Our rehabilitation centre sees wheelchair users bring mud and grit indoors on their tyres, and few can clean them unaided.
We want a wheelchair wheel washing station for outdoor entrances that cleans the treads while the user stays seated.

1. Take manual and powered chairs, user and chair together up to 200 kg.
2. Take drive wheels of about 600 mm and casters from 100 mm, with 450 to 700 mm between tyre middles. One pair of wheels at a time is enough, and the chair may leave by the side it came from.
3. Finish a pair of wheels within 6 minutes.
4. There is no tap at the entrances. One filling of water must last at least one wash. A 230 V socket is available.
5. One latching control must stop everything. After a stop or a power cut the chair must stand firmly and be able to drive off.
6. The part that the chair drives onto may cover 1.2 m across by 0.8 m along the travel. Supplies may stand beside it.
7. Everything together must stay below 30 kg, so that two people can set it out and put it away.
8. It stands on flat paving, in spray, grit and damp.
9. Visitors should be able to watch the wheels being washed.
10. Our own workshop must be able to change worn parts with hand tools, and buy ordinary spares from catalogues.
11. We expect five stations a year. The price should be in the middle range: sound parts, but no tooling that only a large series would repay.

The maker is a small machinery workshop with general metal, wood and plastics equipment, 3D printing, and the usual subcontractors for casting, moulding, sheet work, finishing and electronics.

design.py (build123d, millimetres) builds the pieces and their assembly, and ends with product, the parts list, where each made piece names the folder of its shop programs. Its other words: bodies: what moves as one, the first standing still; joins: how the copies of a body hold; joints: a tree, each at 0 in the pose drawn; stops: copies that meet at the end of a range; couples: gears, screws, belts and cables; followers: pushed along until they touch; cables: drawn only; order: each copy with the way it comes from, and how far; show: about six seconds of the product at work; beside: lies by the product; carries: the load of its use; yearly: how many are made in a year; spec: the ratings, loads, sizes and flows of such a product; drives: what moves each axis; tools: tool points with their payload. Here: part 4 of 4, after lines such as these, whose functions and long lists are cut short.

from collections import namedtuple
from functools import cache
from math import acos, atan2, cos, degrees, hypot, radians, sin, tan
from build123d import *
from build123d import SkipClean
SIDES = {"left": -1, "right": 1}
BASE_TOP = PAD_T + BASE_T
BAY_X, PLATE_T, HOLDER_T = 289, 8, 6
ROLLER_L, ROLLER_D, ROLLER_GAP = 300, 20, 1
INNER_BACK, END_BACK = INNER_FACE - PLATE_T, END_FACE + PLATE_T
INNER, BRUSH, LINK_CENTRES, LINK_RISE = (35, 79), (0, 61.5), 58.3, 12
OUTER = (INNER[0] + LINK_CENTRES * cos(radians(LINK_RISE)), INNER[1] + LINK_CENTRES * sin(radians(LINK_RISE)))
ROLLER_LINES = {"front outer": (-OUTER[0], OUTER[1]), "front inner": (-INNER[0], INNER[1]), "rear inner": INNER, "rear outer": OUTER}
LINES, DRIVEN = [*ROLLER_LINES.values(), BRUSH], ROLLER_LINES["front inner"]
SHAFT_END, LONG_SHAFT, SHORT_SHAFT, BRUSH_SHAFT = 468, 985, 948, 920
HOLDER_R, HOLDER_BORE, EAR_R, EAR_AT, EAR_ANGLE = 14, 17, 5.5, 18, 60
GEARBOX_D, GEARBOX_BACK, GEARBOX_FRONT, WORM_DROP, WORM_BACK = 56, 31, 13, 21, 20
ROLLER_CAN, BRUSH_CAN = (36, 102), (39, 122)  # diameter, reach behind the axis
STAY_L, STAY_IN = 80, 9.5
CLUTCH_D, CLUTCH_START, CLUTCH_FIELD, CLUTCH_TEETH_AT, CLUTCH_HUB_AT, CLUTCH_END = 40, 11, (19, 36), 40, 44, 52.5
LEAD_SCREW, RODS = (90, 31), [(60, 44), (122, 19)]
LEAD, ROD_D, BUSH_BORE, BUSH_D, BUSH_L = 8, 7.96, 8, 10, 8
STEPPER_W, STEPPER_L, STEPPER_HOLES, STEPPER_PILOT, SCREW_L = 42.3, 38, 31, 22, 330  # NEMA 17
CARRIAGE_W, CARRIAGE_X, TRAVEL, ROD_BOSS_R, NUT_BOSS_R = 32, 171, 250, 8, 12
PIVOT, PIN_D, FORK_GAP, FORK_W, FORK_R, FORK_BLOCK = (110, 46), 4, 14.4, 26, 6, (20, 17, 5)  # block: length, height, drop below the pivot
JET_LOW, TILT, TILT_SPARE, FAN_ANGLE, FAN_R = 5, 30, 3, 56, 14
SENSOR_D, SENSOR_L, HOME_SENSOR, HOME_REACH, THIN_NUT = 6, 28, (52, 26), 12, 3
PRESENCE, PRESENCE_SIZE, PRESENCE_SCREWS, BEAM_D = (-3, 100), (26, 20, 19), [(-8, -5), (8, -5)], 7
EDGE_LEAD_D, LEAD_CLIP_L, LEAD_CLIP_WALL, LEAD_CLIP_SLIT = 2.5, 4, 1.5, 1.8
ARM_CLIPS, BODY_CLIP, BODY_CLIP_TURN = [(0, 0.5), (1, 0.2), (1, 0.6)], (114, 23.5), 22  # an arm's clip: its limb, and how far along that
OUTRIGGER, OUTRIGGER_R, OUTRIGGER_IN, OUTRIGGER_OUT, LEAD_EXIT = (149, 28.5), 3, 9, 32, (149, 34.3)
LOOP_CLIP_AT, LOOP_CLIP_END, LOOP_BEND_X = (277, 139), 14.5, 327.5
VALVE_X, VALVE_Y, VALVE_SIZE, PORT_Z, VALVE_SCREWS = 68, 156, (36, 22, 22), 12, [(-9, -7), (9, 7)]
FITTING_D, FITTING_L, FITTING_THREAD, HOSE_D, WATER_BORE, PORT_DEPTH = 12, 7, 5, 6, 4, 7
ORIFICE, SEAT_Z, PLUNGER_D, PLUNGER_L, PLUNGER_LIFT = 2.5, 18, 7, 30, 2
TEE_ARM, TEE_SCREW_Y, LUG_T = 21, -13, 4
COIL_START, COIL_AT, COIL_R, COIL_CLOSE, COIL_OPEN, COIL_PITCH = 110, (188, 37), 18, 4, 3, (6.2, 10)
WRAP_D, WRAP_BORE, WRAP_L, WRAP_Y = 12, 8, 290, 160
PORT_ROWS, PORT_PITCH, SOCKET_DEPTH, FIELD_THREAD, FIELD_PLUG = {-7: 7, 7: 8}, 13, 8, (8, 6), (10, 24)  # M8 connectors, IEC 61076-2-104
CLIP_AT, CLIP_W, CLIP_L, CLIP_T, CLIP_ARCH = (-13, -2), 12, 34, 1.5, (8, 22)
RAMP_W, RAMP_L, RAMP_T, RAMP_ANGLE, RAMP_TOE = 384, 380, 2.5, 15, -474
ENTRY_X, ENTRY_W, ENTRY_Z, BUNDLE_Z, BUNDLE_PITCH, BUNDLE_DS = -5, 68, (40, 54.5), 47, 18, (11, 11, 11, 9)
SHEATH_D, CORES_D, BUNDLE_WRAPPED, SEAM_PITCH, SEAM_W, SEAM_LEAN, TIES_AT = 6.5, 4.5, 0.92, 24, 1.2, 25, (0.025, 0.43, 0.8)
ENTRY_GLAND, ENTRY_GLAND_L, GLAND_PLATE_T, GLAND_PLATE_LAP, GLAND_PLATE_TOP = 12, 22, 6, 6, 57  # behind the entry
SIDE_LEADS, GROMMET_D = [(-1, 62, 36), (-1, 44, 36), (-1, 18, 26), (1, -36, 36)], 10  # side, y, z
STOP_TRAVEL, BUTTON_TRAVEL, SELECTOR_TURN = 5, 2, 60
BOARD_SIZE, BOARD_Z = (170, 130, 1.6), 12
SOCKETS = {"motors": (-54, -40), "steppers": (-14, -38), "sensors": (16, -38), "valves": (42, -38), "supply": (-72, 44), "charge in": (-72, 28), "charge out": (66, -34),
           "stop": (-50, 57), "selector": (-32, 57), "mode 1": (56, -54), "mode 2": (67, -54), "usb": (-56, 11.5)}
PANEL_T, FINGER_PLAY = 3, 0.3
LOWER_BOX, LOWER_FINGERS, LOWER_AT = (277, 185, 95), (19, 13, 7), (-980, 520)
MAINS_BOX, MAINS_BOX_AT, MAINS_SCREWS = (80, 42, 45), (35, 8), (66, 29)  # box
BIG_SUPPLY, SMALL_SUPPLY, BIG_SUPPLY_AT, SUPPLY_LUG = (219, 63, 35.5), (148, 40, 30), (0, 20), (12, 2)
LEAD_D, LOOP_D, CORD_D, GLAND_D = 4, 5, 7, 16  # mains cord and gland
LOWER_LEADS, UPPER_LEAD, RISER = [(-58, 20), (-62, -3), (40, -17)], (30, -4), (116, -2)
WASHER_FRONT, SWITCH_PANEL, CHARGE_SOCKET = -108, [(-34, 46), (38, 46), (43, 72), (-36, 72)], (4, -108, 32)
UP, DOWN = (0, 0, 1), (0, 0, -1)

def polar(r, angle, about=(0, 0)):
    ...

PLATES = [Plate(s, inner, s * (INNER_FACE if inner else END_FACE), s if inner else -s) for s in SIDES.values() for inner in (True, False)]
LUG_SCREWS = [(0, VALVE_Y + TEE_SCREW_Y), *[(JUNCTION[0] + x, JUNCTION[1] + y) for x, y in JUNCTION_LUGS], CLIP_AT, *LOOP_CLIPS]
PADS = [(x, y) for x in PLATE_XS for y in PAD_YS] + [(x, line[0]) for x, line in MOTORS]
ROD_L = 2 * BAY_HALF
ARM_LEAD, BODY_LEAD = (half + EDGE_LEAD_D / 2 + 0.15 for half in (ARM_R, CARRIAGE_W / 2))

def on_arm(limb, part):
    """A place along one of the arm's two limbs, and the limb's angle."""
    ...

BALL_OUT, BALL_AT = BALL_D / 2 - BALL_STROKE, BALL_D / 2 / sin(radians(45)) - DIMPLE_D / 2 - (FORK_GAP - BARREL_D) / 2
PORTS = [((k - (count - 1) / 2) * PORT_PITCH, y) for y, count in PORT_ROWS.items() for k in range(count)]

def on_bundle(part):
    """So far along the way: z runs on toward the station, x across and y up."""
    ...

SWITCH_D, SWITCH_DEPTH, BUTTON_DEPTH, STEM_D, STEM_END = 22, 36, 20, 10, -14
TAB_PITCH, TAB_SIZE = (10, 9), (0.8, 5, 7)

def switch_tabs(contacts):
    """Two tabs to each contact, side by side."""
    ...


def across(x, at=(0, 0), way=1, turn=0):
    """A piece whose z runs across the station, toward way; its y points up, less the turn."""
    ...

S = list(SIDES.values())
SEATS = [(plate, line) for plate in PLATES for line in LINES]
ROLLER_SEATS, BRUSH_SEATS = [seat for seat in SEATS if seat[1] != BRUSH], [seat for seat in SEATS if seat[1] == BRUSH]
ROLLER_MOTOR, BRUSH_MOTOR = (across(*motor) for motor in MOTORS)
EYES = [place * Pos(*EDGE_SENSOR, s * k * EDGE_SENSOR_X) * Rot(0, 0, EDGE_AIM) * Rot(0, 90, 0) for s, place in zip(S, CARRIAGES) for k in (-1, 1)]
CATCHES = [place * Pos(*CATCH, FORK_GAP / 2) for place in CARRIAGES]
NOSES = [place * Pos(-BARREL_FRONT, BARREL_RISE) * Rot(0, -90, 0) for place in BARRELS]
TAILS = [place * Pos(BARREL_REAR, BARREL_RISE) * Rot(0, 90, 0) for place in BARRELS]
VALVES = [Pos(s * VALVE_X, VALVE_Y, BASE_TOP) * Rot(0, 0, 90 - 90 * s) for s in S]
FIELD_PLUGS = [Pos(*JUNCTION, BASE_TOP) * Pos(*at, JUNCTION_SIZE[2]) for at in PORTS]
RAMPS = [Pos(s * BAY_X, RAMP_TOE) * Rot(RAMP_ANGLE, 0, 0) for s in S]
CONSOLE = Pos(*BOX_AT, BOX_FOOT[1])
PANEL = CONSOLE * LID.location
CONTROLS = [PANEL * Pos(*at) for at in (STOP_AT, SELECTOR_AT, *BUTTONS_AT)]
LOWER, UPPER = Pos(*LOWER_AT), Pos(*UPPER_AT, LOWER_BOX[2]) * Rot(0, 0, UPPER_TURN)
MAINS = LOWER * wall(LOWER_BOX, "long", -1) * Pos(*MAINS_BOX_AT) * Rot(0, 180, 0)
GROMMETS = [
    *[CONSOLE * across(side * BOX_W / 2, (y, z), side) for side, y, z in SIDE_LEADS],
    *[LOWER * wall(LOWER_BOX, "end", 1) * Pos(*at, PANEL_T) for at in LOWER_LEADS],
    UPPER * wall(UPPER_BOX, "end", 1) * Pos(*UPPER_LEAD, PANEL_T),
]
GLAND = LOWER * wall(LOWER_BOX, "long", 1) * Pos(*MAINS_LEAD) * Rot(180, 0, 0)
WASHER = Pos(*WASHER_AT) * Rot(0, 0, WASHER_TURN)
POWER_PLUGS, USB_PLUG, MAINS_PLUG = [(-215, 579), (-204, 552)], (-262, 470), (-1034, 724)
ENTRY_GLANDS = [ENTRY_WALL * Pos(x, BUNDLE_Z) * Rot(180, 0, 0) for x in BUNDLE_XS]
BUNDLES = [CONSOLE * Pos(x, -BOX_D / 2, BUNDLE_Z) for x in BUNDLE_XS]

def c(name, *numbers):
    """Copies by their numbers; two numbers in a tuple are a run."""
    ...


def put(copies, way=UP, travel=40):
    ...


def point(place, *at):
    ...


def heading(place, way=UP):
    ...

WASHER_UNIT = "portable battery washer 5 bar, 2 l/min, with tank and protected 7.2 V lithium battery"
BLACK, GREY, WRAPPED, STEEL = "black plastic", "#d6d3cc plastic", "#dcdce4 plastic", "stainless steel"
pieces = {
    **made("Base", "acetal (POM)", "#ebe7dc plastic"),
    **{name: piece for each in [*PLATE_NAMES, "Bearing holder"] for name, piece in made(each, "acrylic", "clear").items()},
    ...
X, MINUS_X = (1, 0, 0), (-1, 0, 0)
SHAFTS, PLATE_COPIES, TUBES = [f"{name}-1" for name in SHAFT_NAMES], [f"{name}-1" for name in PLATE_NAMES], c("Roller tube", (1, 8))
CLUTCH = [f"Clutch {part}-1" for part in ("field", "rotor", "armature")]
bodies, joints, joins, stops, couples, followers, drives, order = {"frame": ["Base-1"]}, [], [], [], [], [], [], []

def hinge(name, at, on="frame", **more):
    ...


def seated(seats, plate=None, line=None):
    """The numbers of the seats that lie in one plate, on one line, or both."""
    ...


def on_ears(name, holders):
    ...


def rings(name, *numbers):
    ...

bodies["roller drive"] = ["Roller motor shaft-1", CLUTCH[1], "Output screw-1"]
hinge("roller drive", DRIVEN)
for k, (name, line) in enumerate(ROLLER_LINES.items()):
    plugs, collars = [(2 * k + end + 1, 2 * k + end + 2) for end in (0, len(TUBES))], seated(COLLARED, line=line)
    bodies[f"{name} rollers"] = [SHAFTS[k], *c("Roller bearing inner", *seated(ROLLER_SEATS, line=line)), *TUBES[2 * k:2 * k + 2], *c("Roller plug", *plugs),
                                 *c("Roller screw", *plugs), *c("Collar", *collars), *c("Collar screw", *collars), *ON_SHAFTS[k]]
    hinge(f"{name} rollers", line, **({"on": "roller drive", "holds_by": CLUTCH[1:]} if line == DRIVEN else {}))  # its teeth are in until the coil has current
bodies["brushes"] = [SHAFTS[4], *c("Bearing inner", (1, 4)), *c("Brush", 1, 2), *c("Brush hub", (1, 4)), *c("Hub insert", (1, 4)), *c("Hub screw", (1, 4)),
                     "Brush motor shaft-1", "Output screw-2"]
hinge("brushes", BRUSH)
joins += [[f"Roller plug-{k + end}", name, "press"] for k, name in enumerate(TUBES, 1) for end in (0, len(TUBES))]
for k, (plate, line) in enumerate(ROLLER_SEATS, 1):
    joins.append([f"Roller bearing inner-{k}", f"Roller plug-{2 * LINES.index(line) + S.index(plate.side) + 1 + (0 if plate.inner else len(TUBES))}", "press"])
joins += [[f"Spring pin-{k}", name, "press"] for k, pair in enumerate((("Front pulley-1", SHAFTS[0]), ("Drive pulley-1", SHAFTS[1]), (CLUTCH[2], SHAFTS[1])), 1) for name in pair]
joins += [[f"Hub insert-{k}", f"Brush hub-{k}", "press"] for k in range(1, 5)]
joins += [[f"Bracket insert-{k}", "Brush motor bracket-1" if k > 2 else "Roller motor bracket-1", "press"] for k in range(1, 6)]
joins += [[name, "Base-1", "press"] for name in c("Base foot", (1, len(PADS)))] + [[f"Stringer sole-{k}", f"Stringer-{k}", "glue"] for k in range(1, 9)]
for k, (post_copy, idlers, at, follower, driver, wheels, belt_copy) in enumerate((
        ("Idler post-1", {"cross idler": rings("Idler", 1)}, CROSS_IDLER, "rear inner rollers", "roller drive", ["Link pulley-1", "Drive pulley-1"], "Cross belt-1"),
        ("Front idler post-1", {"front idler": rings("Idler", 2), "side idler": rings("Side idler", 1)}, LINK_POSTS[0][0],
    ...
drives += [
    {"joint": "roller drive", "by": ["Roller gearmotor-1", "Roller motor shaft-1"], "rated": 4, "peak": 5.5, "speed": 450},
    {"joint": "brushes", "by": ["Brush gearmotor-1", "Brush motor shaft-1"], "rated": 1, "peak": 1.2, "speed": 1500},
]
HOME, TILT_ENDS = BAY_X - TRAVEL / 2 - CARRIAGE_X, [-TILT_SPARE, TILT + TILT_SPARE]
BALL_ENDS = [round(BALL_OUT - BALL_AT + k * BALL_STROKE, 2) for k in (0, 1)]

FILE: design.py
for n, (side, s) in enumerate(SIDES.items(), 1):
    two, three, four, out, back = (2 * n - 1, 2 * n), (3 * n - 2, 3 * n), (4 * n - 3, 4 * n), (s, 0, 0), (-s, 0, 0)
    front_nuts = c("Sensor nut", two[0] + 8, two[1] + 8)
    slide, screw, tilt, catch_ball = f"{side} carriage", f"{side} lead screw", f"{side} nozzle", f"{side} catch"
    bodies[slide] = [f"Carriage-{n}", f"Lead nut-{n}", f"Pivot pin-{n}", f"Catch insert-{n}", f"Catch body-{n}", *c("Nut screw", two), *c("Bush", three), *c("Edge sensor", two),
                     *c("Sensor nut", two), *front_nuts]
    bodies[catch_ball] = [f"Catch ball-{n}"]
    bodies[screw] = [f"Lead screw-{n}"]
    bodies[tilt] = [f"Nozzle holder-{n}", f"Nozzle-{n}", f"Union-{n}"]
    joints.append({"name": slide, "type": "slide", "on": "frame", "moves": slide, "at": [s * CARRIAGE_X, *RODS[0]], "axis": out, "range": [HOME, HOME + TRAVEL]})
    hinge(screw, LEAD_SCREW)
    joints.append({"name": tilt, "type": "hinge", "on": slide, "moves": tilt, "at": [s * CARRIAGE_X, *PIVOT], "axis": MINUS_X, "range": TILT_ENDS,
                   "holds_by": [f"Catch ball-{n}", f"Nozzle holder-{n}"]})
    joints.append({"name": catch_ball, "type": "slide", "on": slide, "moves": catch_ball, "at": point(CATCHES[n - 1], 0, 0, BALL_AT), "axis": X, "range": BALL_ENDS})
    stops += [{"joint": catch_ball, "at": at, "between": [f"Catch ball-{n}", f"Catch body-{n}"]} for at in BALL_ENDS]
    stops += [{"joint": slide, "at": at, "between": [f"Carriage-{n}", f"Buffer-{k}"]} for at, k in zip((HOME, HOME + TRAVEL), two)]
    stops += [{"joint": tilt, "at": at, "between": [f"Nozzle holder-{n}", f"Carriage-{n}"]} for at in TILT_ENDS]
    couples.append({"follows": screw, "drive": slide, "ratio": -s * 360 / LEAD, "between": [f"Lead screw-{n}", f"Lead nut-{n}"], "unit": True})
    followers.append({"joint": tilt, "between": [f"Nozzle holder-{n}", *c("Tilt cam", two)], "pushed": True})
    followers.append({"joint": catch_ball, "between": [f"Catch ball-{n}", f"Nozzle holder-{n}"], "toward": -1})
    drives.append({"joint": slide, "by": [f"Stepper-{n}", f"Lead screw-{n}"], "rated": 40, "peak": 110, "speed": 100})
    joins += [[name, f"Carriage-{n}", "press"] for name in [*c("Bush", three), f"Pivot pin-{n}", f"Catch insert-{n}"]] + [[f"Bush-{6 + n}", PLATE_COPIES[2 * n - 1], "press"]]
    joins += [[name, f"Guide rod-{two[0]}", "press"] for name in c("Buffer", two)] + [[f"Union-{n}", f"Nozzle holder-{n}", "glue"]]
    joins.append([f"Nozzle-{n}", f"Union-{n}", "press"])  # the union's collet grips the stem and lets it go for cleaning

    name, pair = f"{side} valve", [f"Valve body-{n}", f"Valve plunger-{n}"]
    bodies[name] = pair[1:]
    joints.append({"name": name, "type": "slide", "on": "frame", "moves": name, "at": point(VALVES[n - 1], 0, 0, SEAT_Z), "axis": UP, "range": [0, PLUNGER_LIFT], "holds_by": pair})
    stops += [{"joint": name, "at": end, "between": pair} for end in (0, PLUNGER_LIFT)]

    def brush_bearing(plate, way):
        holder = seated(SEATS, plate, BRUSH)
        return [put(rings("Bearing", *seated(BRUSH_SEATS, plate)), way), put(c("Bearing holder", *holder), way),
                put(on_ears("Holder screw", holder), out), put(on_ears("Holder nut", holder), back)]

    def roller_ends(line):
        return [step for plate, way in ((inner_plate, back), (end_plate, out))
                for step in (put(c("Bearing holder", *seated(SEATS, plate, line)), way), put(rings("Roller bearing", *seated(ROLLER_SEATS, plate, line)), way))]

    inner_plate, end_plate = PLATES[2 * n - 2:2 * n]
    inner_holders, end_holders = (seated(SEATS, plate)[:len(ROLLER_LINES)] for plate in (inner_plate, end_plate))
    link_idlers = [put(["@idler 2", "@idler 3"], back), put(["Front idler bolt-1", "Link idler bolt-1"], back), put(c("Idler nut", 1, 2), out)] if s > 0 else []
    order += [
        *[{"group": f"roller {k}", "steps": [put([TUBES[k - 1]]), put([f"Roller plug-{k}"], back), put([f"Roller plug-{k + len(TUBES)}"], out), *roller_ends(line)]}
          for k, line in zip(range(n, 9, 2), LINES)],
        {"group": f"{side} brush", "steps": [put([f"Brush-{n}"]), put(c("Brush hub", two[0]), MINUS_X), put(c("Brush hub", two[1]), X), put(c("Hub insert", two))]},
        {"group": tilt, "steps": [put([f"Nozzle holder-{n}"]), put([f"Union-{n}"], heading(TAILS[n - 1]), 50), put([f"Nozzle-{n}"], heading(NOSES[n - 1]))]},
        {"group": slide, "steps": [put([f"Carriage-{n}"]), put(c("Bush", three[0]), MINUS_X), put(c("Bush", three[0] + 1, three[1]), X),
                                   put(c("Edge sensor", two), heading(EYES[0], DOWN)), put(c("Sensor nut", two), heading(EYES[0], DOWN)), put(front_nuts, heading(EYES[0])),
                                   put([f"Catch insert-{n}"], X), put([f"@{tilt}"]) | {"turn": {"at": [0, *PIVOT], "axis": MINUS_X, "angle": TILT / 2}},
                                   put([f"Pivot pin-{n}"], X), put([f"Catch body-{n}", f"Catch ball-{n}"], X), put([f"Lead nut-{n}"], out), put(c("Nut screw", two), out)]},
        {"group": f"{side} end", "steps": [put([PLATE_COPIES[2 * n - 1]]), *brush_bearing(end_plate, back), put([f"Bush-{6 + n}"], out), put(c("Cross dowel", four[1] - 1, four[1]), out),
                                           put(c("Tilt cam", two[1]), back), put(c("Cam screw", four[1] - 1, four[1]), back),
                                           put([f"Reflector-{n}"], back), put(c("Sensor screw", two[0] + 4, two[1] + 4), out)]},
        # A bay is built upside down, so that its brush lies on the inner rollers until the shaft is in.
        {"group": f"{side} bay", "steps": [
            put([PLATE_COPIES[2 * n - 2]]), *brush_bearing(inner_plate, out),
            *link_idlers, put(c("Cross dowel", four[0], four[0] + 1), back), put(c("Tilt cam", two[0]), out), put(c("Cam screw", four[0], four[0] + 1), out),
            put([f"Home sensor-{n}"], out), put([f"Sensor nut-{4 + n}"], back), put([f"Sensor nut-{6 + n}"], out),
            put([f"{side.title()} presence sensor-1"], back), put(c("Sensor screw", two), out),
            put([f"Stepper-{n}", f"Lead screw-{n}"], back, SCREW_L + 10), put(c("Stepper screw", four), out),
            *[put([f"@roller {k}"], out, ROD_L + 30) for k in range(n, 9, 2)],
            *[{"put": on_ears("Holder screw", inner_holders)[k > 0::2], "path": [[30 * s, 0, 0], [30 * s, *polar(120 * k, EAR_ANGLE)]]} for k in (-1, 1)],
            put(on_ears("Holder nut", inner_holders), back), put([f"@{side} brush"], (0, *polar(1, -65)), 120),
            put(c("Guide rod", two), out), put(c("Rod screw", four[0], four[0] + 1), back), put(c("Buffer", two[0]), out, ROD_L + 10),
            put([f"@{slide}"], out, ROD_L + 30), put(c("Buffer", two[1]), out), put([f"@{side} end"], out, 70), put(c("Rod screw", four[1] - 1, four[1]), out),
            put(on_ears("Holder nut", end_holders), (0, *polar(1, 2 * EAR_ANGLE)), 80), put(on_ears("Holder screw", end_holders), out)]},
        {"group": f"{side} valve", "steps": [put([f"Valve body-{n}", f"Valve plunger-{n}", f"Valve coil-{n}"]),
                                             put([f"Push fitting-{n}"], back), put([f"Push fitting-{n + 2}"], out)]},
    ]

for name, body, mover, place, kind, travel in (("stop", "Stop body-1", "Stop head-1", 0, "slide", STOP_TRAVEL),
                                               ("selector", "Selector body-1", "Selector knob-1", 1, "hinge", SELECTOR_TURN),
                                               ("mode 1", "Button body-1", "Button cap-1", 2, "slide", BUTTON_TRAVEL),
                                               ("mode 2", "Button body-2", "Button cap-2", 3, "slide", BUTTON_TRAVEL)):
    bodies[name] = [mover]
    joints.append({"name": name, "type": kind, "on": "frame", "moves": name, "at": point(CONTROLS[place], 0, 0, 0),
                   "axis": heading(PANEL, DOWN if kind == "slide" else UP),
                   "range": [0, travel], "holds_by": [body, mover]})
    stops += [{"joint": name, "at": at, "between": [mover, body]} for at in (0, travel)]

GROMMET_WALLS = ["Control box-1"] * len(SIDE_LEADS) + ["Lower right end-1"] * len(LOWER_LEADS) + ["Upper right end-1"]
LOWER_WALLS = ["Lower front-1", "Lower back-1", "Lower left end-1", "Lower right end-1"]
UPPER_WALLS = ["Upper side-1", "Upper side-2", "Upper left end-1", "Upper right end-1"]
joins += [[*pair, "snap"] for pair in zip(c("Grommet", (1, 6)) + c("Loop grommet", 1, 2), GROMMET_WALLS)]
joins += [[name, "Control box-1", "glue"] for name in ["Gland plate-1", *c("Box foot", (1, 4))]]
WRAPS = [*c("Bundle wrap", (1, 3)), "Thin wrap-1"]
# A gland's seal and a wrap's own spring each grip the rubber sheath all round
joins += [[f"Bundle sheath-{k}", name, "press"] for k, wrap_copy in enumerate(WRAPS, 1) for name in (f"Entry gland-{k}", wrap_copy)]
# The tops lie loose between their fingers, and lift off for the fuse and the supplies; all that is live inside is sealed or sheathed.
for box_name, walls in (("Lower", LOWER_WALLS), ("Upper", UPPER_WALLS)):
    joins += [[f"{box_name} {level}-1", panel_copy, how] for panel_copy in walls for level, how in (("floor", "glue"), ("top", "rests"))]
    joins += [[long_wall, end_wall, "glue"] for long_wall in walls[:2] for end_wall in walls[2:]]
joins += [["Upper floor-1", "Lower top-1", "rests"], ["Spiral wrap-1", "Base-1", "rests"]]
joins += [["Washer tank-1", "Washer band-1", "rests"], ["Washer cap-1", "Washer tank-1", "press"]]
joins += [[name, "Washer housing-1", "press"] for name in ("Washer band-1", "Washer switch-1", "Washer handle-1", "Charge plug-1")]

SHAFT_RUN = LONG_SHAFT - ROD_L
WASHER_PARTS = [f"{name}-1" for name, piece in pieces.items() if piece.get("bought") == WASHER_UNIT]
order += [
    *[{"group": f"stringer {k}", "steps": [put([f"Stringer-{k}"]), put([f"Stringer sole-{k}"], DOWN)]} for k in range(1, 9)],
    {"group": "brush motor", "steps": [
        put(["Brush motor bracket-1"]), put(c("Bracket insert", 3, 4)), put(["Bracket insert-5"], X), put(["Brush gearmotor-1", "Brush motor shaft-1"], MINUS_X, 60),
        put(c("Motor screw", (3, 5)), X), put(["@idler 1"], X), put(["Cross idler bolt-1"], X)]},
    {"group": "roller motor", "steps": [
        put(["Roller motor bracket-1"]), put(c("Bracket insert", 1, 2)), put(["Roller gearmotor-1", "Roller motor shaft-1"], MINUS_X, 60), put(c("Motor screw", 1, 2), X),
        put(["Stay-1"], X), put(["Stay nut-1"], X, STAY_L), put(CLUTCH, X, STAY_L), put(["Output screw-1"]), put(["Stay nut-2"], X)]},
    # Each shaft is held by the right bay while pulleys, motor and left bay slide onto it; the belts go on slack, and the idlers tighten them last.
    {"group": "bank", "steps": [
        put(["@right bay"]), put(SHAFTS, MINUS_X, ROD_L + 50), put(c("Roller screw", *range(2, 17, 2)) + c("Hub screw", 3, 4), UP, 60),
        put(["Front pulley-1", "Drive pulley-1", *c("Link pulley", 2, 3)], MINUS_X, SHAFT_RUN), {"put": ["Front belt-1", "Link belt-1"], "in_place": "threaded"},
        put(["Link pulley-1"], MINUS_X, SHAFT_RUN), {"put": ["Cross belt-1"], "in_place": "threaded"}, put(c("Pulley screw", (1, 3)) + c("Spring pin", 1, 2)),
        put(["@brush motor"], MINUS_X, SHAFT_RUN), put(["Output screw-2"], UP, 60),
        put(["@left bay"], MINUS_X, SHAFT_RUN), put(c("Roller screw", *range(1, 17, 2)) + c("Hub screw", 1, 2), UP, 60),
        put(c("Collar", (1, 3)), MINUS_X, 70), put(c("Collar", (4, 7)), X), put(c("Collar screw", (1, 7)))]},
    {"group": "gland plate", "steps": [put(["Gland plate-1"]), *[put([name], (0, 1, 0)) for name in c("Entry gland", (1, 4))]]},
    {"group": "control lid", "steps": [
        put(["Control lid-1"]), *[put(pair, heading(PANEL), 60) for pair in (["Stop body-1", "Stop head-1"], ["Selector body-1", "Selector knob-1"],
                                                                           ["Button body-1", "Button cap-1"], ["Button body-2", "Button cap-2"])],
        put(c("Ring nut", (1, 4)), heading(PANEL, DOWN), 50)]},
    {"group": "control box", "steps": [
        put(["Control box-1"]), put(c("Box foot", (1, 4)), DOWN), {"put": ["@gland plate"], "path": [[0, 10, 0], [0, 10, 80]]},
        put(c("Grommet", (1, 3)), MINUS_X), put(["Grommet-4"], X), put(["Board-1"], UP, 130), put(c("Board screw", (1, 6)), UP, 130),
        put(["Lid gasket-1"]), put(["@control lid"], UP, 90), put(c("Lid screw", (1, 4)))]},
    {"group": "upper box", "steps": [
        put(["Upper floor-1"]), put(["Charge supply-1"]), put(c("Supply screw", 3, 4), DOWN), put(c("Supply nut", 3, 4)), *[put([name], UP, 60) for name in UPPER_WALLS[:1]],
        put(UPPER_WALLS[1:2], UP, 60), put(UPPER_WALLS[2:3], heading(UPPER, MINUS_X)), put(UPPER_WALLS[3:], heading(UPPER, X)), put(["Loop grommet-2"], heading(UPPER, X)),
        put(["Upper top-1"])]},
    {"group": "lower box", "steps": [
        put(["Lower floor-1"]), put(["Power supply-1"]), put(c("Supply screw", 1, 2), DOWN), put(c("Supply nut", 1, 2)), put(LOWER_WALLS[:2], UP, 100), put(["Mains box-1"], UP, 70),
        put(c("Mains box screw", (1, 4)), (0, -1, 0)),
        put(LOWER_WALLS[2:3], MINUS_X), put(LOWER_WALLS[3:], X), put(c("Grommet", 5, 6) + ["Loop grommet-1"], X),
        put(["Gland-1"], (0, 1, 0)), put(["Gland nut-1"], (0, -1, 0), 8), put(["Lower top-1"])]},
    put(["Base-1"]), put(c("Base foot", (1, len(PADS))), DOWN),
    put(["@left valve"], UP, 130), put(["@right valve"], UP, 130), put(c("Valve screw", (1, 4)), DOWN), put(["Tee-1", "Junction block-1", "Cable clip-1"], UP, 130),
    put(c("Loop clip", 1, 2)), put(c("Lug screw", (1, len(LUG_SCREWS))), UP, 130),
    put(["@bank"], UP, 130), put(c("Plate screw", (1, 8)) + c("Foot screw", 3, 4), DOWN), put(c("Field plug", (1, len(PORTS))), UP, 110),
    put(["@roller motor"], MINUS_X, 100), put(c("Foot screw", 1, 2), DOWN), {"put": ["Stay nut-3"], "path": [[10, 0, 0], [10, 0, 60]]}, put(["Spring pin-3"], UP, 60),
    put([f"@stringer {k}" for k in range(1, 9)], (0, -1, 0), 70), put(c("Stringer screw", (1, 16)), DOWN),
    put(c("Nip strip", 1, 2), heading(RAMPS[0]), 60), put(c("Ramp", 1, 2), heading(RAMPS[0]), 60), put(c("Ramp screw", (1, 12)), heading(RAMPS[0])),
    put(["@control box"], UP, 150), put(["@lower box"], UP, 100), put(["@upper box"], UP, 60), put(WASHER_PARTS, UP, 250),
    put(["Charge plug-1"], heading(WASHER, (0, -1, 0))),
    put(c("Power plug", 1, 2) + ["USB plug-1", "Mains plug-1"]),
    {"put": c("Bundle sheath", (1, 4)), "in_place": "threaded"}, {"put": ["Spiral wrap-1", *WRAPS], "in_place": "wound"},
]


def cable(d, finish, *stations):
    """A station is (x, y, z) on the frame, or has a direction, or a direction and a body, after it; without a direction it heads from the last to the next."""
    stations = [(at, None, "frame") if len(at) == 3 and not isinstance(at[0], (tuple, list)) else (*at, "frame")[:3] for at in stations]
    through = []
    for k, (at, way, body) in enumerate(stations):
        before, after = Vector(stations[max(k - 1, 0)][0]), Vector(stations[min(k + 1, len(stations) - 1)][0])
        way = Vector(way) if way else sum(((b - a).normalized() for a, b in ((before, Vector(at)), (Vector(at), after)) if (b - a).length), Vector())
        through.append([body, [round(v, 1) for v in at], [round(v, 3) for v in way.normalized()]])
    return {"d": d, "finish": finish, "through": through}


def socket(name, rise=12, aside=0):
    return point(CONSOLE * Pos(aside, 0), *SOCKETS[name], BOARD_Z + BOARD_SIZE[2] + rise)


def through_grommet(k, outward=True):
    """Two stations, one on each side of a grommet."""
    return [(point(GROMMETS[k - 1], 0, 0, z), heading(GROMMETS[k - 1], UP if outward else DOWN)) for z in ((-7, 4) if outward else (4, -7))]


def bundle(place, gland, name):
    """A cable's cores, from their plug on the board through gland and sheath to the junction block."""
    start, parts = socket(name, 11), 16
    return [(start, (gland.position.X - start[0], -30, 40)), *[(point(gland, 0, 0, z), heading(gland, DOWN)) for z in (ENTRY_GLAND_L + 1, -7)],
            *[(point(place * on_bundle(k / parts), 0, 0, 0), heading(on_bundle(k / parts))) for k in range(1, parts + 1)]]


def cable_tie(part, finish):
    """A tie round the four bundles, and the three links that draw it in between them."""
    frames = [place * on_bundle(part) for place in BUNDLES]
    gaps = [Pos(BUNDLE_PITCH / 2, 0) * frame for frame in frames[:-1]]
    ring = lambda frame, r, *angles: [(point(frame, *polar(r, angle), 0), heading(frame, (*polar(1, angle + 90), 0))) for angle in angles]
    rs = [d / 2 + 1.2 for d in BUNDLE_DS]
    under, over = ([station for frame, r, gap in zip(frames, rs, gaps + [None]) for station in ring(frame, r, angle) + (ring(gap, 3.5, angle) if gap else [])] for angle in (270, 90))
    way = [*under, *ring(frames[-1], rs[-1], 0), *over[::-1], *ring(frames[0], rs[0], 180, 270)]
    return [cable(2, finish, *way), *[cable(1.6, PURPLE, *ring(gap * Rot(0, 90, 0), 5.3, *range(0, 361, 90))) for gap in gaps]]


def lid_leads(place, name, depth, contacts, *vias):
    """A wire from each of a switch's tabs to its plug, by way of a loop that lies above the board."""
    tabs = switch_tabs(contacts)
    ranks = [k - (len(tabs) - 1) / 2 for k in range(len(tabs))]
    return [cable(1.8, finish, (point(place, *tab, -depth - TAB_SIZE[2]), heading(PANEL, DOWN)), *[point(CONSOLE, x, y, z + 2.5 * k) for x, y, z in vias], (socket(name, 7, -2.5 * k), DOWN))
            for tab, k, finish in zip(tabs, ranks, [RED, RUBBER] * contacts)]

def hose_coil(s, side, n):
    stations, x, rise = [((s * (VALVE_X + VALVE_SIZE[0] / 2 + FITTING_L), VALVE_Y, BASE_TOP + PORT_Z), (s, 0, 0))], COIL_START, 0
    for quarter in range(4 * (COIL_CLOSE + COIL_OPEN) + 3):
        is_open = quarter > 4 * COIL_CLOSE
        pitch, angle = COIL_PITCH[is_open], 90 * quarter - 90
        stations.append(((s * x, *polar(COIL_R, angle, (COIL_AT[0] + rise / 2, COIL_AT[1] + rise))), (s * pitch / radians(360), *polar(COIL_R, angle + 90)),
                         f"{side} carriage" if is_open else "frame"))
        x, rise = x + pitch / 4, rise + 1.2 * is_open
    return stations + [(point(TAILS[n], 0, 0, FITTING_L), heading(TAILS[n], DOWN), f"{side} nozzle")]


def supply_end(place, size, way):
    """The station at which a lead enters one end of a potted supply."""
    return point(place, way * (size[0] / 2 - SUPPLY_LUG[0]), 0, PANEL_T + size[2] / 2), heading(place, (-way, 0, 0))


def field_lead(port, d, finish, *stations):
    """From a socket's contacts, through its plug, to its motor, valve or sensor."""
    return cable(d, finish, *[(point(FIELD_PLUGS[port], 0, 0, z), UP) for z in PLUG_ENDS], *stations)


def along_wrap(aside):
    """Two stations, at the ends of the wrap behind the left bay."""
    return [((-BAY_X + k * WRAP_L / 2, WRAP_Y + aside, BASE_TOP + WRAP_D / 2), MINUS_X) for k in (1, -1)]


def edge_lead(side, s, k, eye, port):
    """From the sensor through the carriage's clips, round the loop to the clip on the base, and back to the junction block."""
    lane, out, floor = LEAD_EXIT[0] - k * EDGE_LEAD_D / 2, BODY_LEAD + EDGE_LEAD_D * (k > 0), BASE_TOP + EDGE_LEAD_D / 2
    bend, plug = (LEAD_EXIT[1] - floor) / 2, FIELD_PLUGS[port].position.X
    carried = [*[((k * ARM_LEAD, *at), (0, *polar(1, angle))) for at, angle in (on_arm(*place) for place in ARM_CLIPS)],
               ((k * ARM_LEAD + 1, 52, 18), (0.1 * s, 1, -0.1)), ((out, 98, 17.5), (0, 1, 0.25)), ((out, *BODY_CLIP), (0, *polar(1, BODY_CLIP_TURN))),
               ((out, lane - 8, LEAD_EXIT[1] - 1), (0, 1, 0.25)), *[((x, lane, LEAD_EXIT[1]), (s, 0, 0)) for x in (out + 8, OUTRIGGER_OUT + 3)]]
    loop = [((s * x, lane, z), (s * along, 0, up)) for angle in (90, 0, -90) for (x, z), (along, up) in [(polar(bend, angle, (LOOP_BEND_X, floor + bend)), polar(1, angle - 90))]]
    rise = ((-74, 119 - 3 * k, 12), (-52 - 3 * k, 102, 24), (plug - 1, 92, 48)) if s < 0 else ((58, 124 - 2 * k, 11), (31 + 1.5 * k, 107 - 2 * k, 19), (27 + 2 * k, 93, 48))
    return [(point(eye, 0, -SENSOR_D / 2, 3 - SENSOR_L), heading(eye, (0, -1, 0)), f"{side} carriage"),
            *[((s * (CARRIAGE_X + x), y, z), way, f"{side} carriage") for (x, y, z), way in carried], *loop,
            *[((s * x, lane, floor), (-s, 0, 0)) for x in (LOOP_CLIP_AT[0], 200, 130)], (s * 100, 138 - 1.5 * k, 10.5), *rise, ((plug + 2 * s, 80, 62), (-0.3 * s, -1, 0)),
            *[(point(FIELD_PLUGS[port], 0, 0, z), DOWN) for z in PLUG_ENDS[::-1]]]


# Rails:   230 V, 1.3 A: RCD plug > three-core cord > fused junction box > the earthed 24 V supply and the class II charge supply.
#          24 V, 10 A: power supply > first XT60 lead, a twisted pair of 1 mm2 > J1 > fuse F1, 7.5 A.
#          24 V control: fuse F3, 1 A > the sensors, the 5 V converter, and through the selector (J9) the stop button's two contacts (J8).
#          24 V drives, 6.7 A: the 16 A contacts of K1 and K2 in series; each coil hangs on one of the stop's contacts, by two wires of its own. 220 ohm charge the
#          capacitors first, and then the controller closes the relays. It reads both stop loops and the rail between the relays, and won't start with a contact welded.
#          A stop or a power cut halts the motors and the washer's pump, shuts the valves and leaves the clutch in: the rollers are locked both ways, so a chair stands or drives off as on a floor.
#          5 V, 1 A: converter U1 > Arduino Nano A1, input expander U4 and the drivers' logic.
#          8.4 V, 0.6 A: charge supply > second XT60 lead, of the other gender > J2, a smaller series than J1 > fuse F2, 2 A > J7 > the washer's charge plug;
#          it fills the washer's 7.2 V battery in three hours. The pump starts on falling pressure.
#          J7 and that plug have four poles: the other two feed the 24 V coil of K3, in parallel with K1's. K3 sits in the washer, its 10 A contact in the pump's lead.
# Loads:   roller gearmotor 3.3 A (4.7 A peak) and brush gearmotor 1.9 A (2.3 A peak): 40 milliohm bridges U2, U3, whose current and fault the controller reads
#          > J3 > first bundle, 4 x 1 mm2; two poles of an M8 plug to each core.
#          steppers 1 A a phase: modules A2, A3 > J4 > second bundle, 8 x 0.25 mm2.
#          four edge, two home and two presence sensors: J5 < third bundle, 10 x 0.14 mm2, to U4.
#          two valves 0.21 A and the clutch 0.25 A: fuse F4, 1 A, and MOSFETs with diodes > J6 > fourth bundle, 8 x 0.25 mm2, four cores spare.
#          The bundles are potted into the junction block, into which the clutch and each motor, valve and sensor are plugged. Mode buttons: J10, J11.
# A wash starts on a mode button once both presence beams have gone from clear to covered, and the edge sensors have found both tyres in a dry pass:
# the open belts then lie under the seat. A muddy or dead sensor never reads clear, so nothing starts. The beams pass 9.5 mm above the bristles and 13 mm above
# the tyre's lowest point; a braked wheel that starts to climb the front roller uncovers its beam after 42 mm, and the rollers stop and lock, as they do when their current rises.
# Mode 1 turns a manual chair's wheels. Mode 2 opens the clutch for a powered chair, which turns them itself at a creep; with empty bays it only frees the rollers, to wind out a strap.
# Either mode runs only while its button is held down: on release the controller opens K1 and K2, and a new press goes on with the wash.
RUBBER, WHITE, RED, PURPLE = "black rubber", "white plastic", "#d8322e plastic", "#9a4cb0 plastic"
Y, MINUS_Y = (0, 1, 0), (0, -1, 0)
CAN_TIE, CLIP_Y = ROLLER_MOTOR * Pos(56, -WORM_DROP, -WORM_BACK) * Rot(0, 90, 0), CLIP_AT[1] + sum(CLIP_ARCH) / 2
PLUG_ENDS = (-SOCKET_DEPTH, FIELD_PLUG[1])
STEPPER_TOPS = [(point(across(s * INNER_BACK, LEAD_SCREW, s), 0, STEPPER_W / 2 + 4.5, 5 - STEPPER_L), DOWN) for s in S]
cables = [
    *[cable(CORES_D, RED, *bundle(place, gland, name)) for place, gland, name in zip(BUNDLES, ENTRY_GLANDS, SOCKETS)],
    *[tie for part, finish in zip(TIES_AT, (BLACK, BLACK, PURPLE)) for tie in cable_tie(part, finish)],
    cable(2, WHITE, *[(point(CAN_TIE, *polar(ROLLER_CAN[0] / 2 + 1 + 3 * (angle == 180), angle), 0), heading(CAN_TIE, (*polar(1, angle + 90), 0))) for angle in range(0, 361, 45)]),
    # Motors and clutch
    field_lead(2, 4, RUBBER, (-46, 66, 82), (-64, 100, 66), (-78, 124, 30), (-97, 139, 18), (-118, 157, 14), *along_wrap(1.5), (-486, 160, 22), (-522, 118, 46),
               (point(ROLLER_MOTOR, ROLLER_CAN[1] + 3, -WORM_DROP, -WORM_BACK), MINUS_Y)),
    field_lead(10, 3, RED, (-40, 80, 72), (-58, 100, 62), (-74, 120, 28), (-97, 134, 18), (-120, 153, 14), *along_wrap(-2), (-476, 155, 19), (-498, 100, 52),
               (point(CAN_TIE, -ROLLER_CAN[0] / 2 - 1.5, 0, 0), MINUS_Y), (-496, 2, 62), (point(ROLLER_MOTOR, *polar(CLUTCH_D / 2, -25), sum(CLUTCH_FIELD) / 2), (0, *polar(-1, -25)))),
    field_lead(3, 4, RED, (-14, 66, 82), (15, 98, 79), (28, 126, 58), ((43, 140, 43), (1, 0, -0.2)), (point(BRUSH_MOTOR, BRUSH_CAN[1] + 3, -WORM_DROP, -WORM_BACK), MINUS_Y)),
    field_lead(7, 4, "#2c6a66 plastic", ((-78, 79, 71), (-1, 0.85, 0)), STEPPER_TOPS[0]),
    field_lead(4, 4, "#2c6a66 plastic", (10, 61, 78), ((64, 81, 80), (1, 0.35, 0)), STEPPER_TOPS[1]),
    # Valves and sensors
    field_lead(11, 3, RUBBER, (-28, 88, 74), (-56, 118, 72), ((-VALVE_X, VALVE_Y - 12, 62), Y)),
    field_lead(12, 3, RUBBER, (2, 84, 70), (44, 112, 74), ((VALVE_X, VALVE_Y - 12, 62), (0.3, 1, -0.4))),
    field_lead(0, 3, RUBBER, ((-77, 53, 62), MINUS_X), ((-89, 52, 46), (-0.2, 0, -1)), ((-116, *HOME_SENSOR), MINUS_X)),
    field_lead(6, 3, RUBBER, ((36, 55, 70), X), ((66, 56, 70), X), ((86, 56, 48), (0.2, 0, -1)), ((116, *HOME_SENSOR), X)),
    field_lead(5, 3.5, RUBBER, ((15, 45, 64), (1, -0.9, 0)), ((25, 32, 40), (0, -0.3, -1)), ((0, CLIP_Y + 2, 10), MINUS_X), ((-24, CLIP_Y + 2, 10), MINUS_X), (-50, 17, 44),
               (-64, 12, 88), ((-105, PRESENCE[0], PRESENCE[1] + 2), MINUS_X)),
    field_lead(1, 3.5, "#8a8c90 plastic", ((-58, 41, 64), (-0.4, -1, 0)), ((-60, 25, 40), (0.2, -0.3, -1)), ((-26, CLIP_Y - 2, 10), X), ((-4, CLIP_Y - 2, 10), X), (15, 16, 40),
               (22, 17, 82), (52, 6, 103), ((105, PRESENCE[0], PRESENCE[1] + 2), X)),
    *[cable(EDGE_LEAD_D, finish, *edge_lead(side, s, k, EYES[2 * n + (k > 0)], port))
      for n, ((side, s), pair) in enumerate(zip(SIDES.items(), ((("#58c08c plastic", 9), (WHITE, 8)), ((RED, 13), (RED, 14))))) for k, (finish, port) in zip((-1, 1), pair)],
    # Operator controls: each lead is 150 mm or more longer than its way, so that the lid is plugged in while it lies beside the box
    *lid_leads(CONTROLS[0], "stop", SWITCH_DEPTH, 2, (-44, 18, 50), (28, 14, 50), (50, 34, 50), (28, 52, 50), (-20, 50, 48)),
    *lid_leads(CONTROLS[1], "selector", SWITCH_DEPTH, 1, (20, 88, 68), (64, 88, 66), (80, 74, 64), (64, 62, 62), (-10, 66, 54)),
    *lid_leads(CONTROLS[2], "mode 1", BUTTON_DEPTH, 1, (-20, -22, 53), (-52, -24, 52), (-62, -10, 52), (-44, 2, 52), (30, -4, 51), (60, -26, 48)),
    *lid_leads(CONTROLS[3], "mode 2", BUTTON_DEPTH, 1, (14, -52, 49), (30, -28, 59), (36, 8, 64), (62, 26, 64), (86, 4, 62), (82, -38, 50)),
    # Supply, service and charging leads
    *[cable(4, finish, (socket(name), (-0.5, 0.2, 1)), *through_grommet(k), ((at[0] + 15, at[1], 4), MINUS_X)) for k, name, at,
      finish in zip((1, 2), ("supply", "charge in"), POWER_PLUGS, (RED, RUBBER))],
    cable(4, "#5a3c8c plastic", ((POWER_PLUGS[0][0] - 15, POWER_PLUGS[0][1], 4), MINUS_X), (-286, 553, 3), (-362, 542, 3), (-433, 568, 14), (-504, 599, 40),
          (-573, 607, 55), (-654, 589, 60), (-732, 547, 54),
          (-796, 474, 46), *through_grommet(6, False), point(LOWER, 116, -42, 32), point(LOWER, 120, 0, 21), supply_end(LOWER * Pos(*BIG_SUPPLY_AT), BIG_SUPPLY, 1)),
    cable(4, RUBBER, ((POWER_PLUGS[1][0] - 15, POWER_PLUGS[1][1], 4), MINUS_X), (-286, 524, 3), (-393, 513, 3), (-567, 534, 3), (-654, 557, 20), (-701, 557, 45),
          (-753, 505, 62), (-806, 466, 67),
          *through_grommet(5, False), point(LOWER, 100, -30, 70), (point(LOWER, *RISER, LOWER_BOX[2] - 6), UP), (point(LOWER, *RISER, LOWER_BOX[2] + 8), UP),
          supply_end(UPPER, SMALL_SUPPLY, 1)),
    cable(LEAD_D, WHITE, (socket("usb", 7, -4), MINUS_X), *through_grommet(3), (-174, 501, 20), (-212, 521, 6), (-250, 497, 3), (-230, 457, 3), (-184, 461, 3),
          (-176, 497, 7), (-212, 513, 10), (-242, 491, 7),
          (-220, 465, 7), (-190, 479, 7), (-210, 491, 11), ((USB_PLUG[0] + 11, USB_PLUG[1], 3.5), MINUS_X)),
    cable(4, RUBBER, (socket("charge out", 8), UP), *through_grommet(4), (143, 424, 24), (199, 380, 6), (292, 308, 2), (358, 253, 2), (418, 223, 2), (470, 190, 2),
          (478, 112, 2), (493, 57, 2), (543, 31, 2),
          (591, 37, 2), (point(WASHER * Pos(*CHARGE_SOCKET), 6.5, -6.5, -20), (0.3, 0, 1))),
    # Mains: the cord, and the junction box's lead to each supply
    cable(CORD_D, WHITE, ((MAINS_PLUG[0] + 80, MAINS_PLUG[1], 22), X), (-889, 702, 14), *[(point(GLAND, 0, 0, z), heading(GLAND, DOWN)) for z in (27, -10)],
          point(LOWER, 118, 36, 44), point(LOWER, 114, -30, 58), (point(MAINS, -MAINS_BOX[0] / 2, 0, MAINS_BOX[2] / 2), MINUS_X)),
    cable(CORD_D, WHITE, (point(MAINS, MAINS_BOX[0] / 2, 0, MAINS_BOX[2] / 2), MINUS_X), point(LOWER, -70, -58, 42), point(LOWER, -118, -34, 26), point(LOWER, -123, 4, 21),
          supply_end(LOWER * Pos(*BIG_SUPPLY_AT), BIG_SUPPLY, -1)),
    cable(LOOP_D, WHITE, (point(MAINS, -20, 0, MAINS_BOX[2]), Y), point(LOWER, 74, 10, 58), *through_grommet(7), (-784, 530, 28), (-746, 518, 60), (-756, 538, 104),
          *through_grommet(8, False), point(UPPER, 40, 38, 14), point(UPPER, -76, 38, 14), point(UPPER, -96, 18, 18), supply_end(UPPER, SMALL_SUPPLY, -1)),
    # Water: washer > tee > valves > coiled hoses > nozzles
    cable(HOSE_D, RUBBER, (point(WASHER, 0, 110, 44), heading(WASHER, Y)), (595, 340, 110), (556, 388, 165), (509, 460, 190), (414, 547, 190), (288, 575, 150),
          (188, 558, 100), (121, 499, 62), (88, 420, 16), (72, 362, 4), (36, 310, 4),
          (8, 244, 10), ((0, VALVE_Y + TEE_ARM, BASE_TOP + PORT_Z), MINUS_Y)),
    *[cable(HOSE_D, "#2a86c8 plastic", *[((s * x, VALVE_Y, BASE_TOP + PORT_Z), (s, 0, 0)) for x in (TEE_ARM, VALVE_X - VALVE_SIZE[0] / 2 - FITTING_L)]) for s in S],
    *[cable(HOSE_D, RUBBER, *hose_coil(s, side, n)) for n, (side, s) in enumerate(SIDES.items())],
]

SWEEP, WATER = {f"{side} carriage": HOME + TRAVEL for side in SIDES}, {f"{side} valve": PLUNGER_LIFT for side in SIDES}
product = {
    "name": "Wheelchair wheel washing station",
    "yearly": 5,
    "pieces": pieces, "bodies": bodies, "joins": joins, "joints": joints, "stops": stops, "couples": couples, "followers": followers,
    "drives": drives, "cables": cables, "order": order,
    "tools": [{"on": f"Nozzle-{n}", "at": point(place, 0, 0, FITTING_L + 5), "payload_kg": 0} for n, place in enumerate(NOSES, 1)],
    "beside": ["Control box-1", "Lower floor-1"],  # they stand apart, joined to the station only by their leads
    "carries": [{"on": TUBES[:2] + TUBES[6:], "newtons": 2000}],
    "show": [
        {"move": {"selector": SELECTOR_TURN, "mode 1": BUTTON_TRAVEL, **WATER}, "seconds": 0.4},
        {"move": {"roller drive": 1080, "brushes": -1800, **SWEEP}, "seconds": 2.5, "steady": True},
        {"move": {"roller drive": 2160, "brushes": -3600, **dict.fromkeys(SWEEP, HOME)}, "seconds": 2.5, "steady": True},
        {"move": dict.fromkeys([*SWEEP, *WATER], 0), "seconds": 0.6},
        {"move": {"mode 1": 0}, "seconds": 0.2},
    ],
    "spec": {"grams": 25400, "volts": 230, "watts": 280,
             "loads": [{"on": f"Ramp-{n}", "newtons": 1000, "way": DOWN, "at": point(place, 0, RAMP_L / 2, RAMP_T)} for n, place in enumerate(RAMPS, 1)] + [
                 *[{"on": TUBES[0], "newtons": 1000, "way": DOWN, "at": [-x, -OUTER[0], OUTER[1] + ROLLER_D / 2]} for x in (BAY_X, 175)],  # a wheel crossing one roller
                 {"on": TUBES[0], "newtons": 350, "way": Y, "at": [-BAY_X, -OUTER[0], OUTER[1] + ROLLER_D / 2]},  # its traction there
                 {"joint": "roller drive", "newton_metres": 7},  # that of both wheels, against the worm
                 {"on": "Control lid-1", "newtons": 250, "way": heading(PANEL, DOWN), "at": point(CONTROLS[0], 14, 0, 0)}],  # a palm on the stop
             "flows": [{"of": "water", "bar": 5, "in": [0, VALVE_Y + TEE_ARM - 2, BASE_TOP + PORT_Z], "out": point(nose, 0, 0, FITTING_L + 3.5), "open": {name: lift},
                        "shut": {name: 0}, "bore": 1}
                       for nose, (name, lift) in zip(NOSES, WATER.items())]},
}
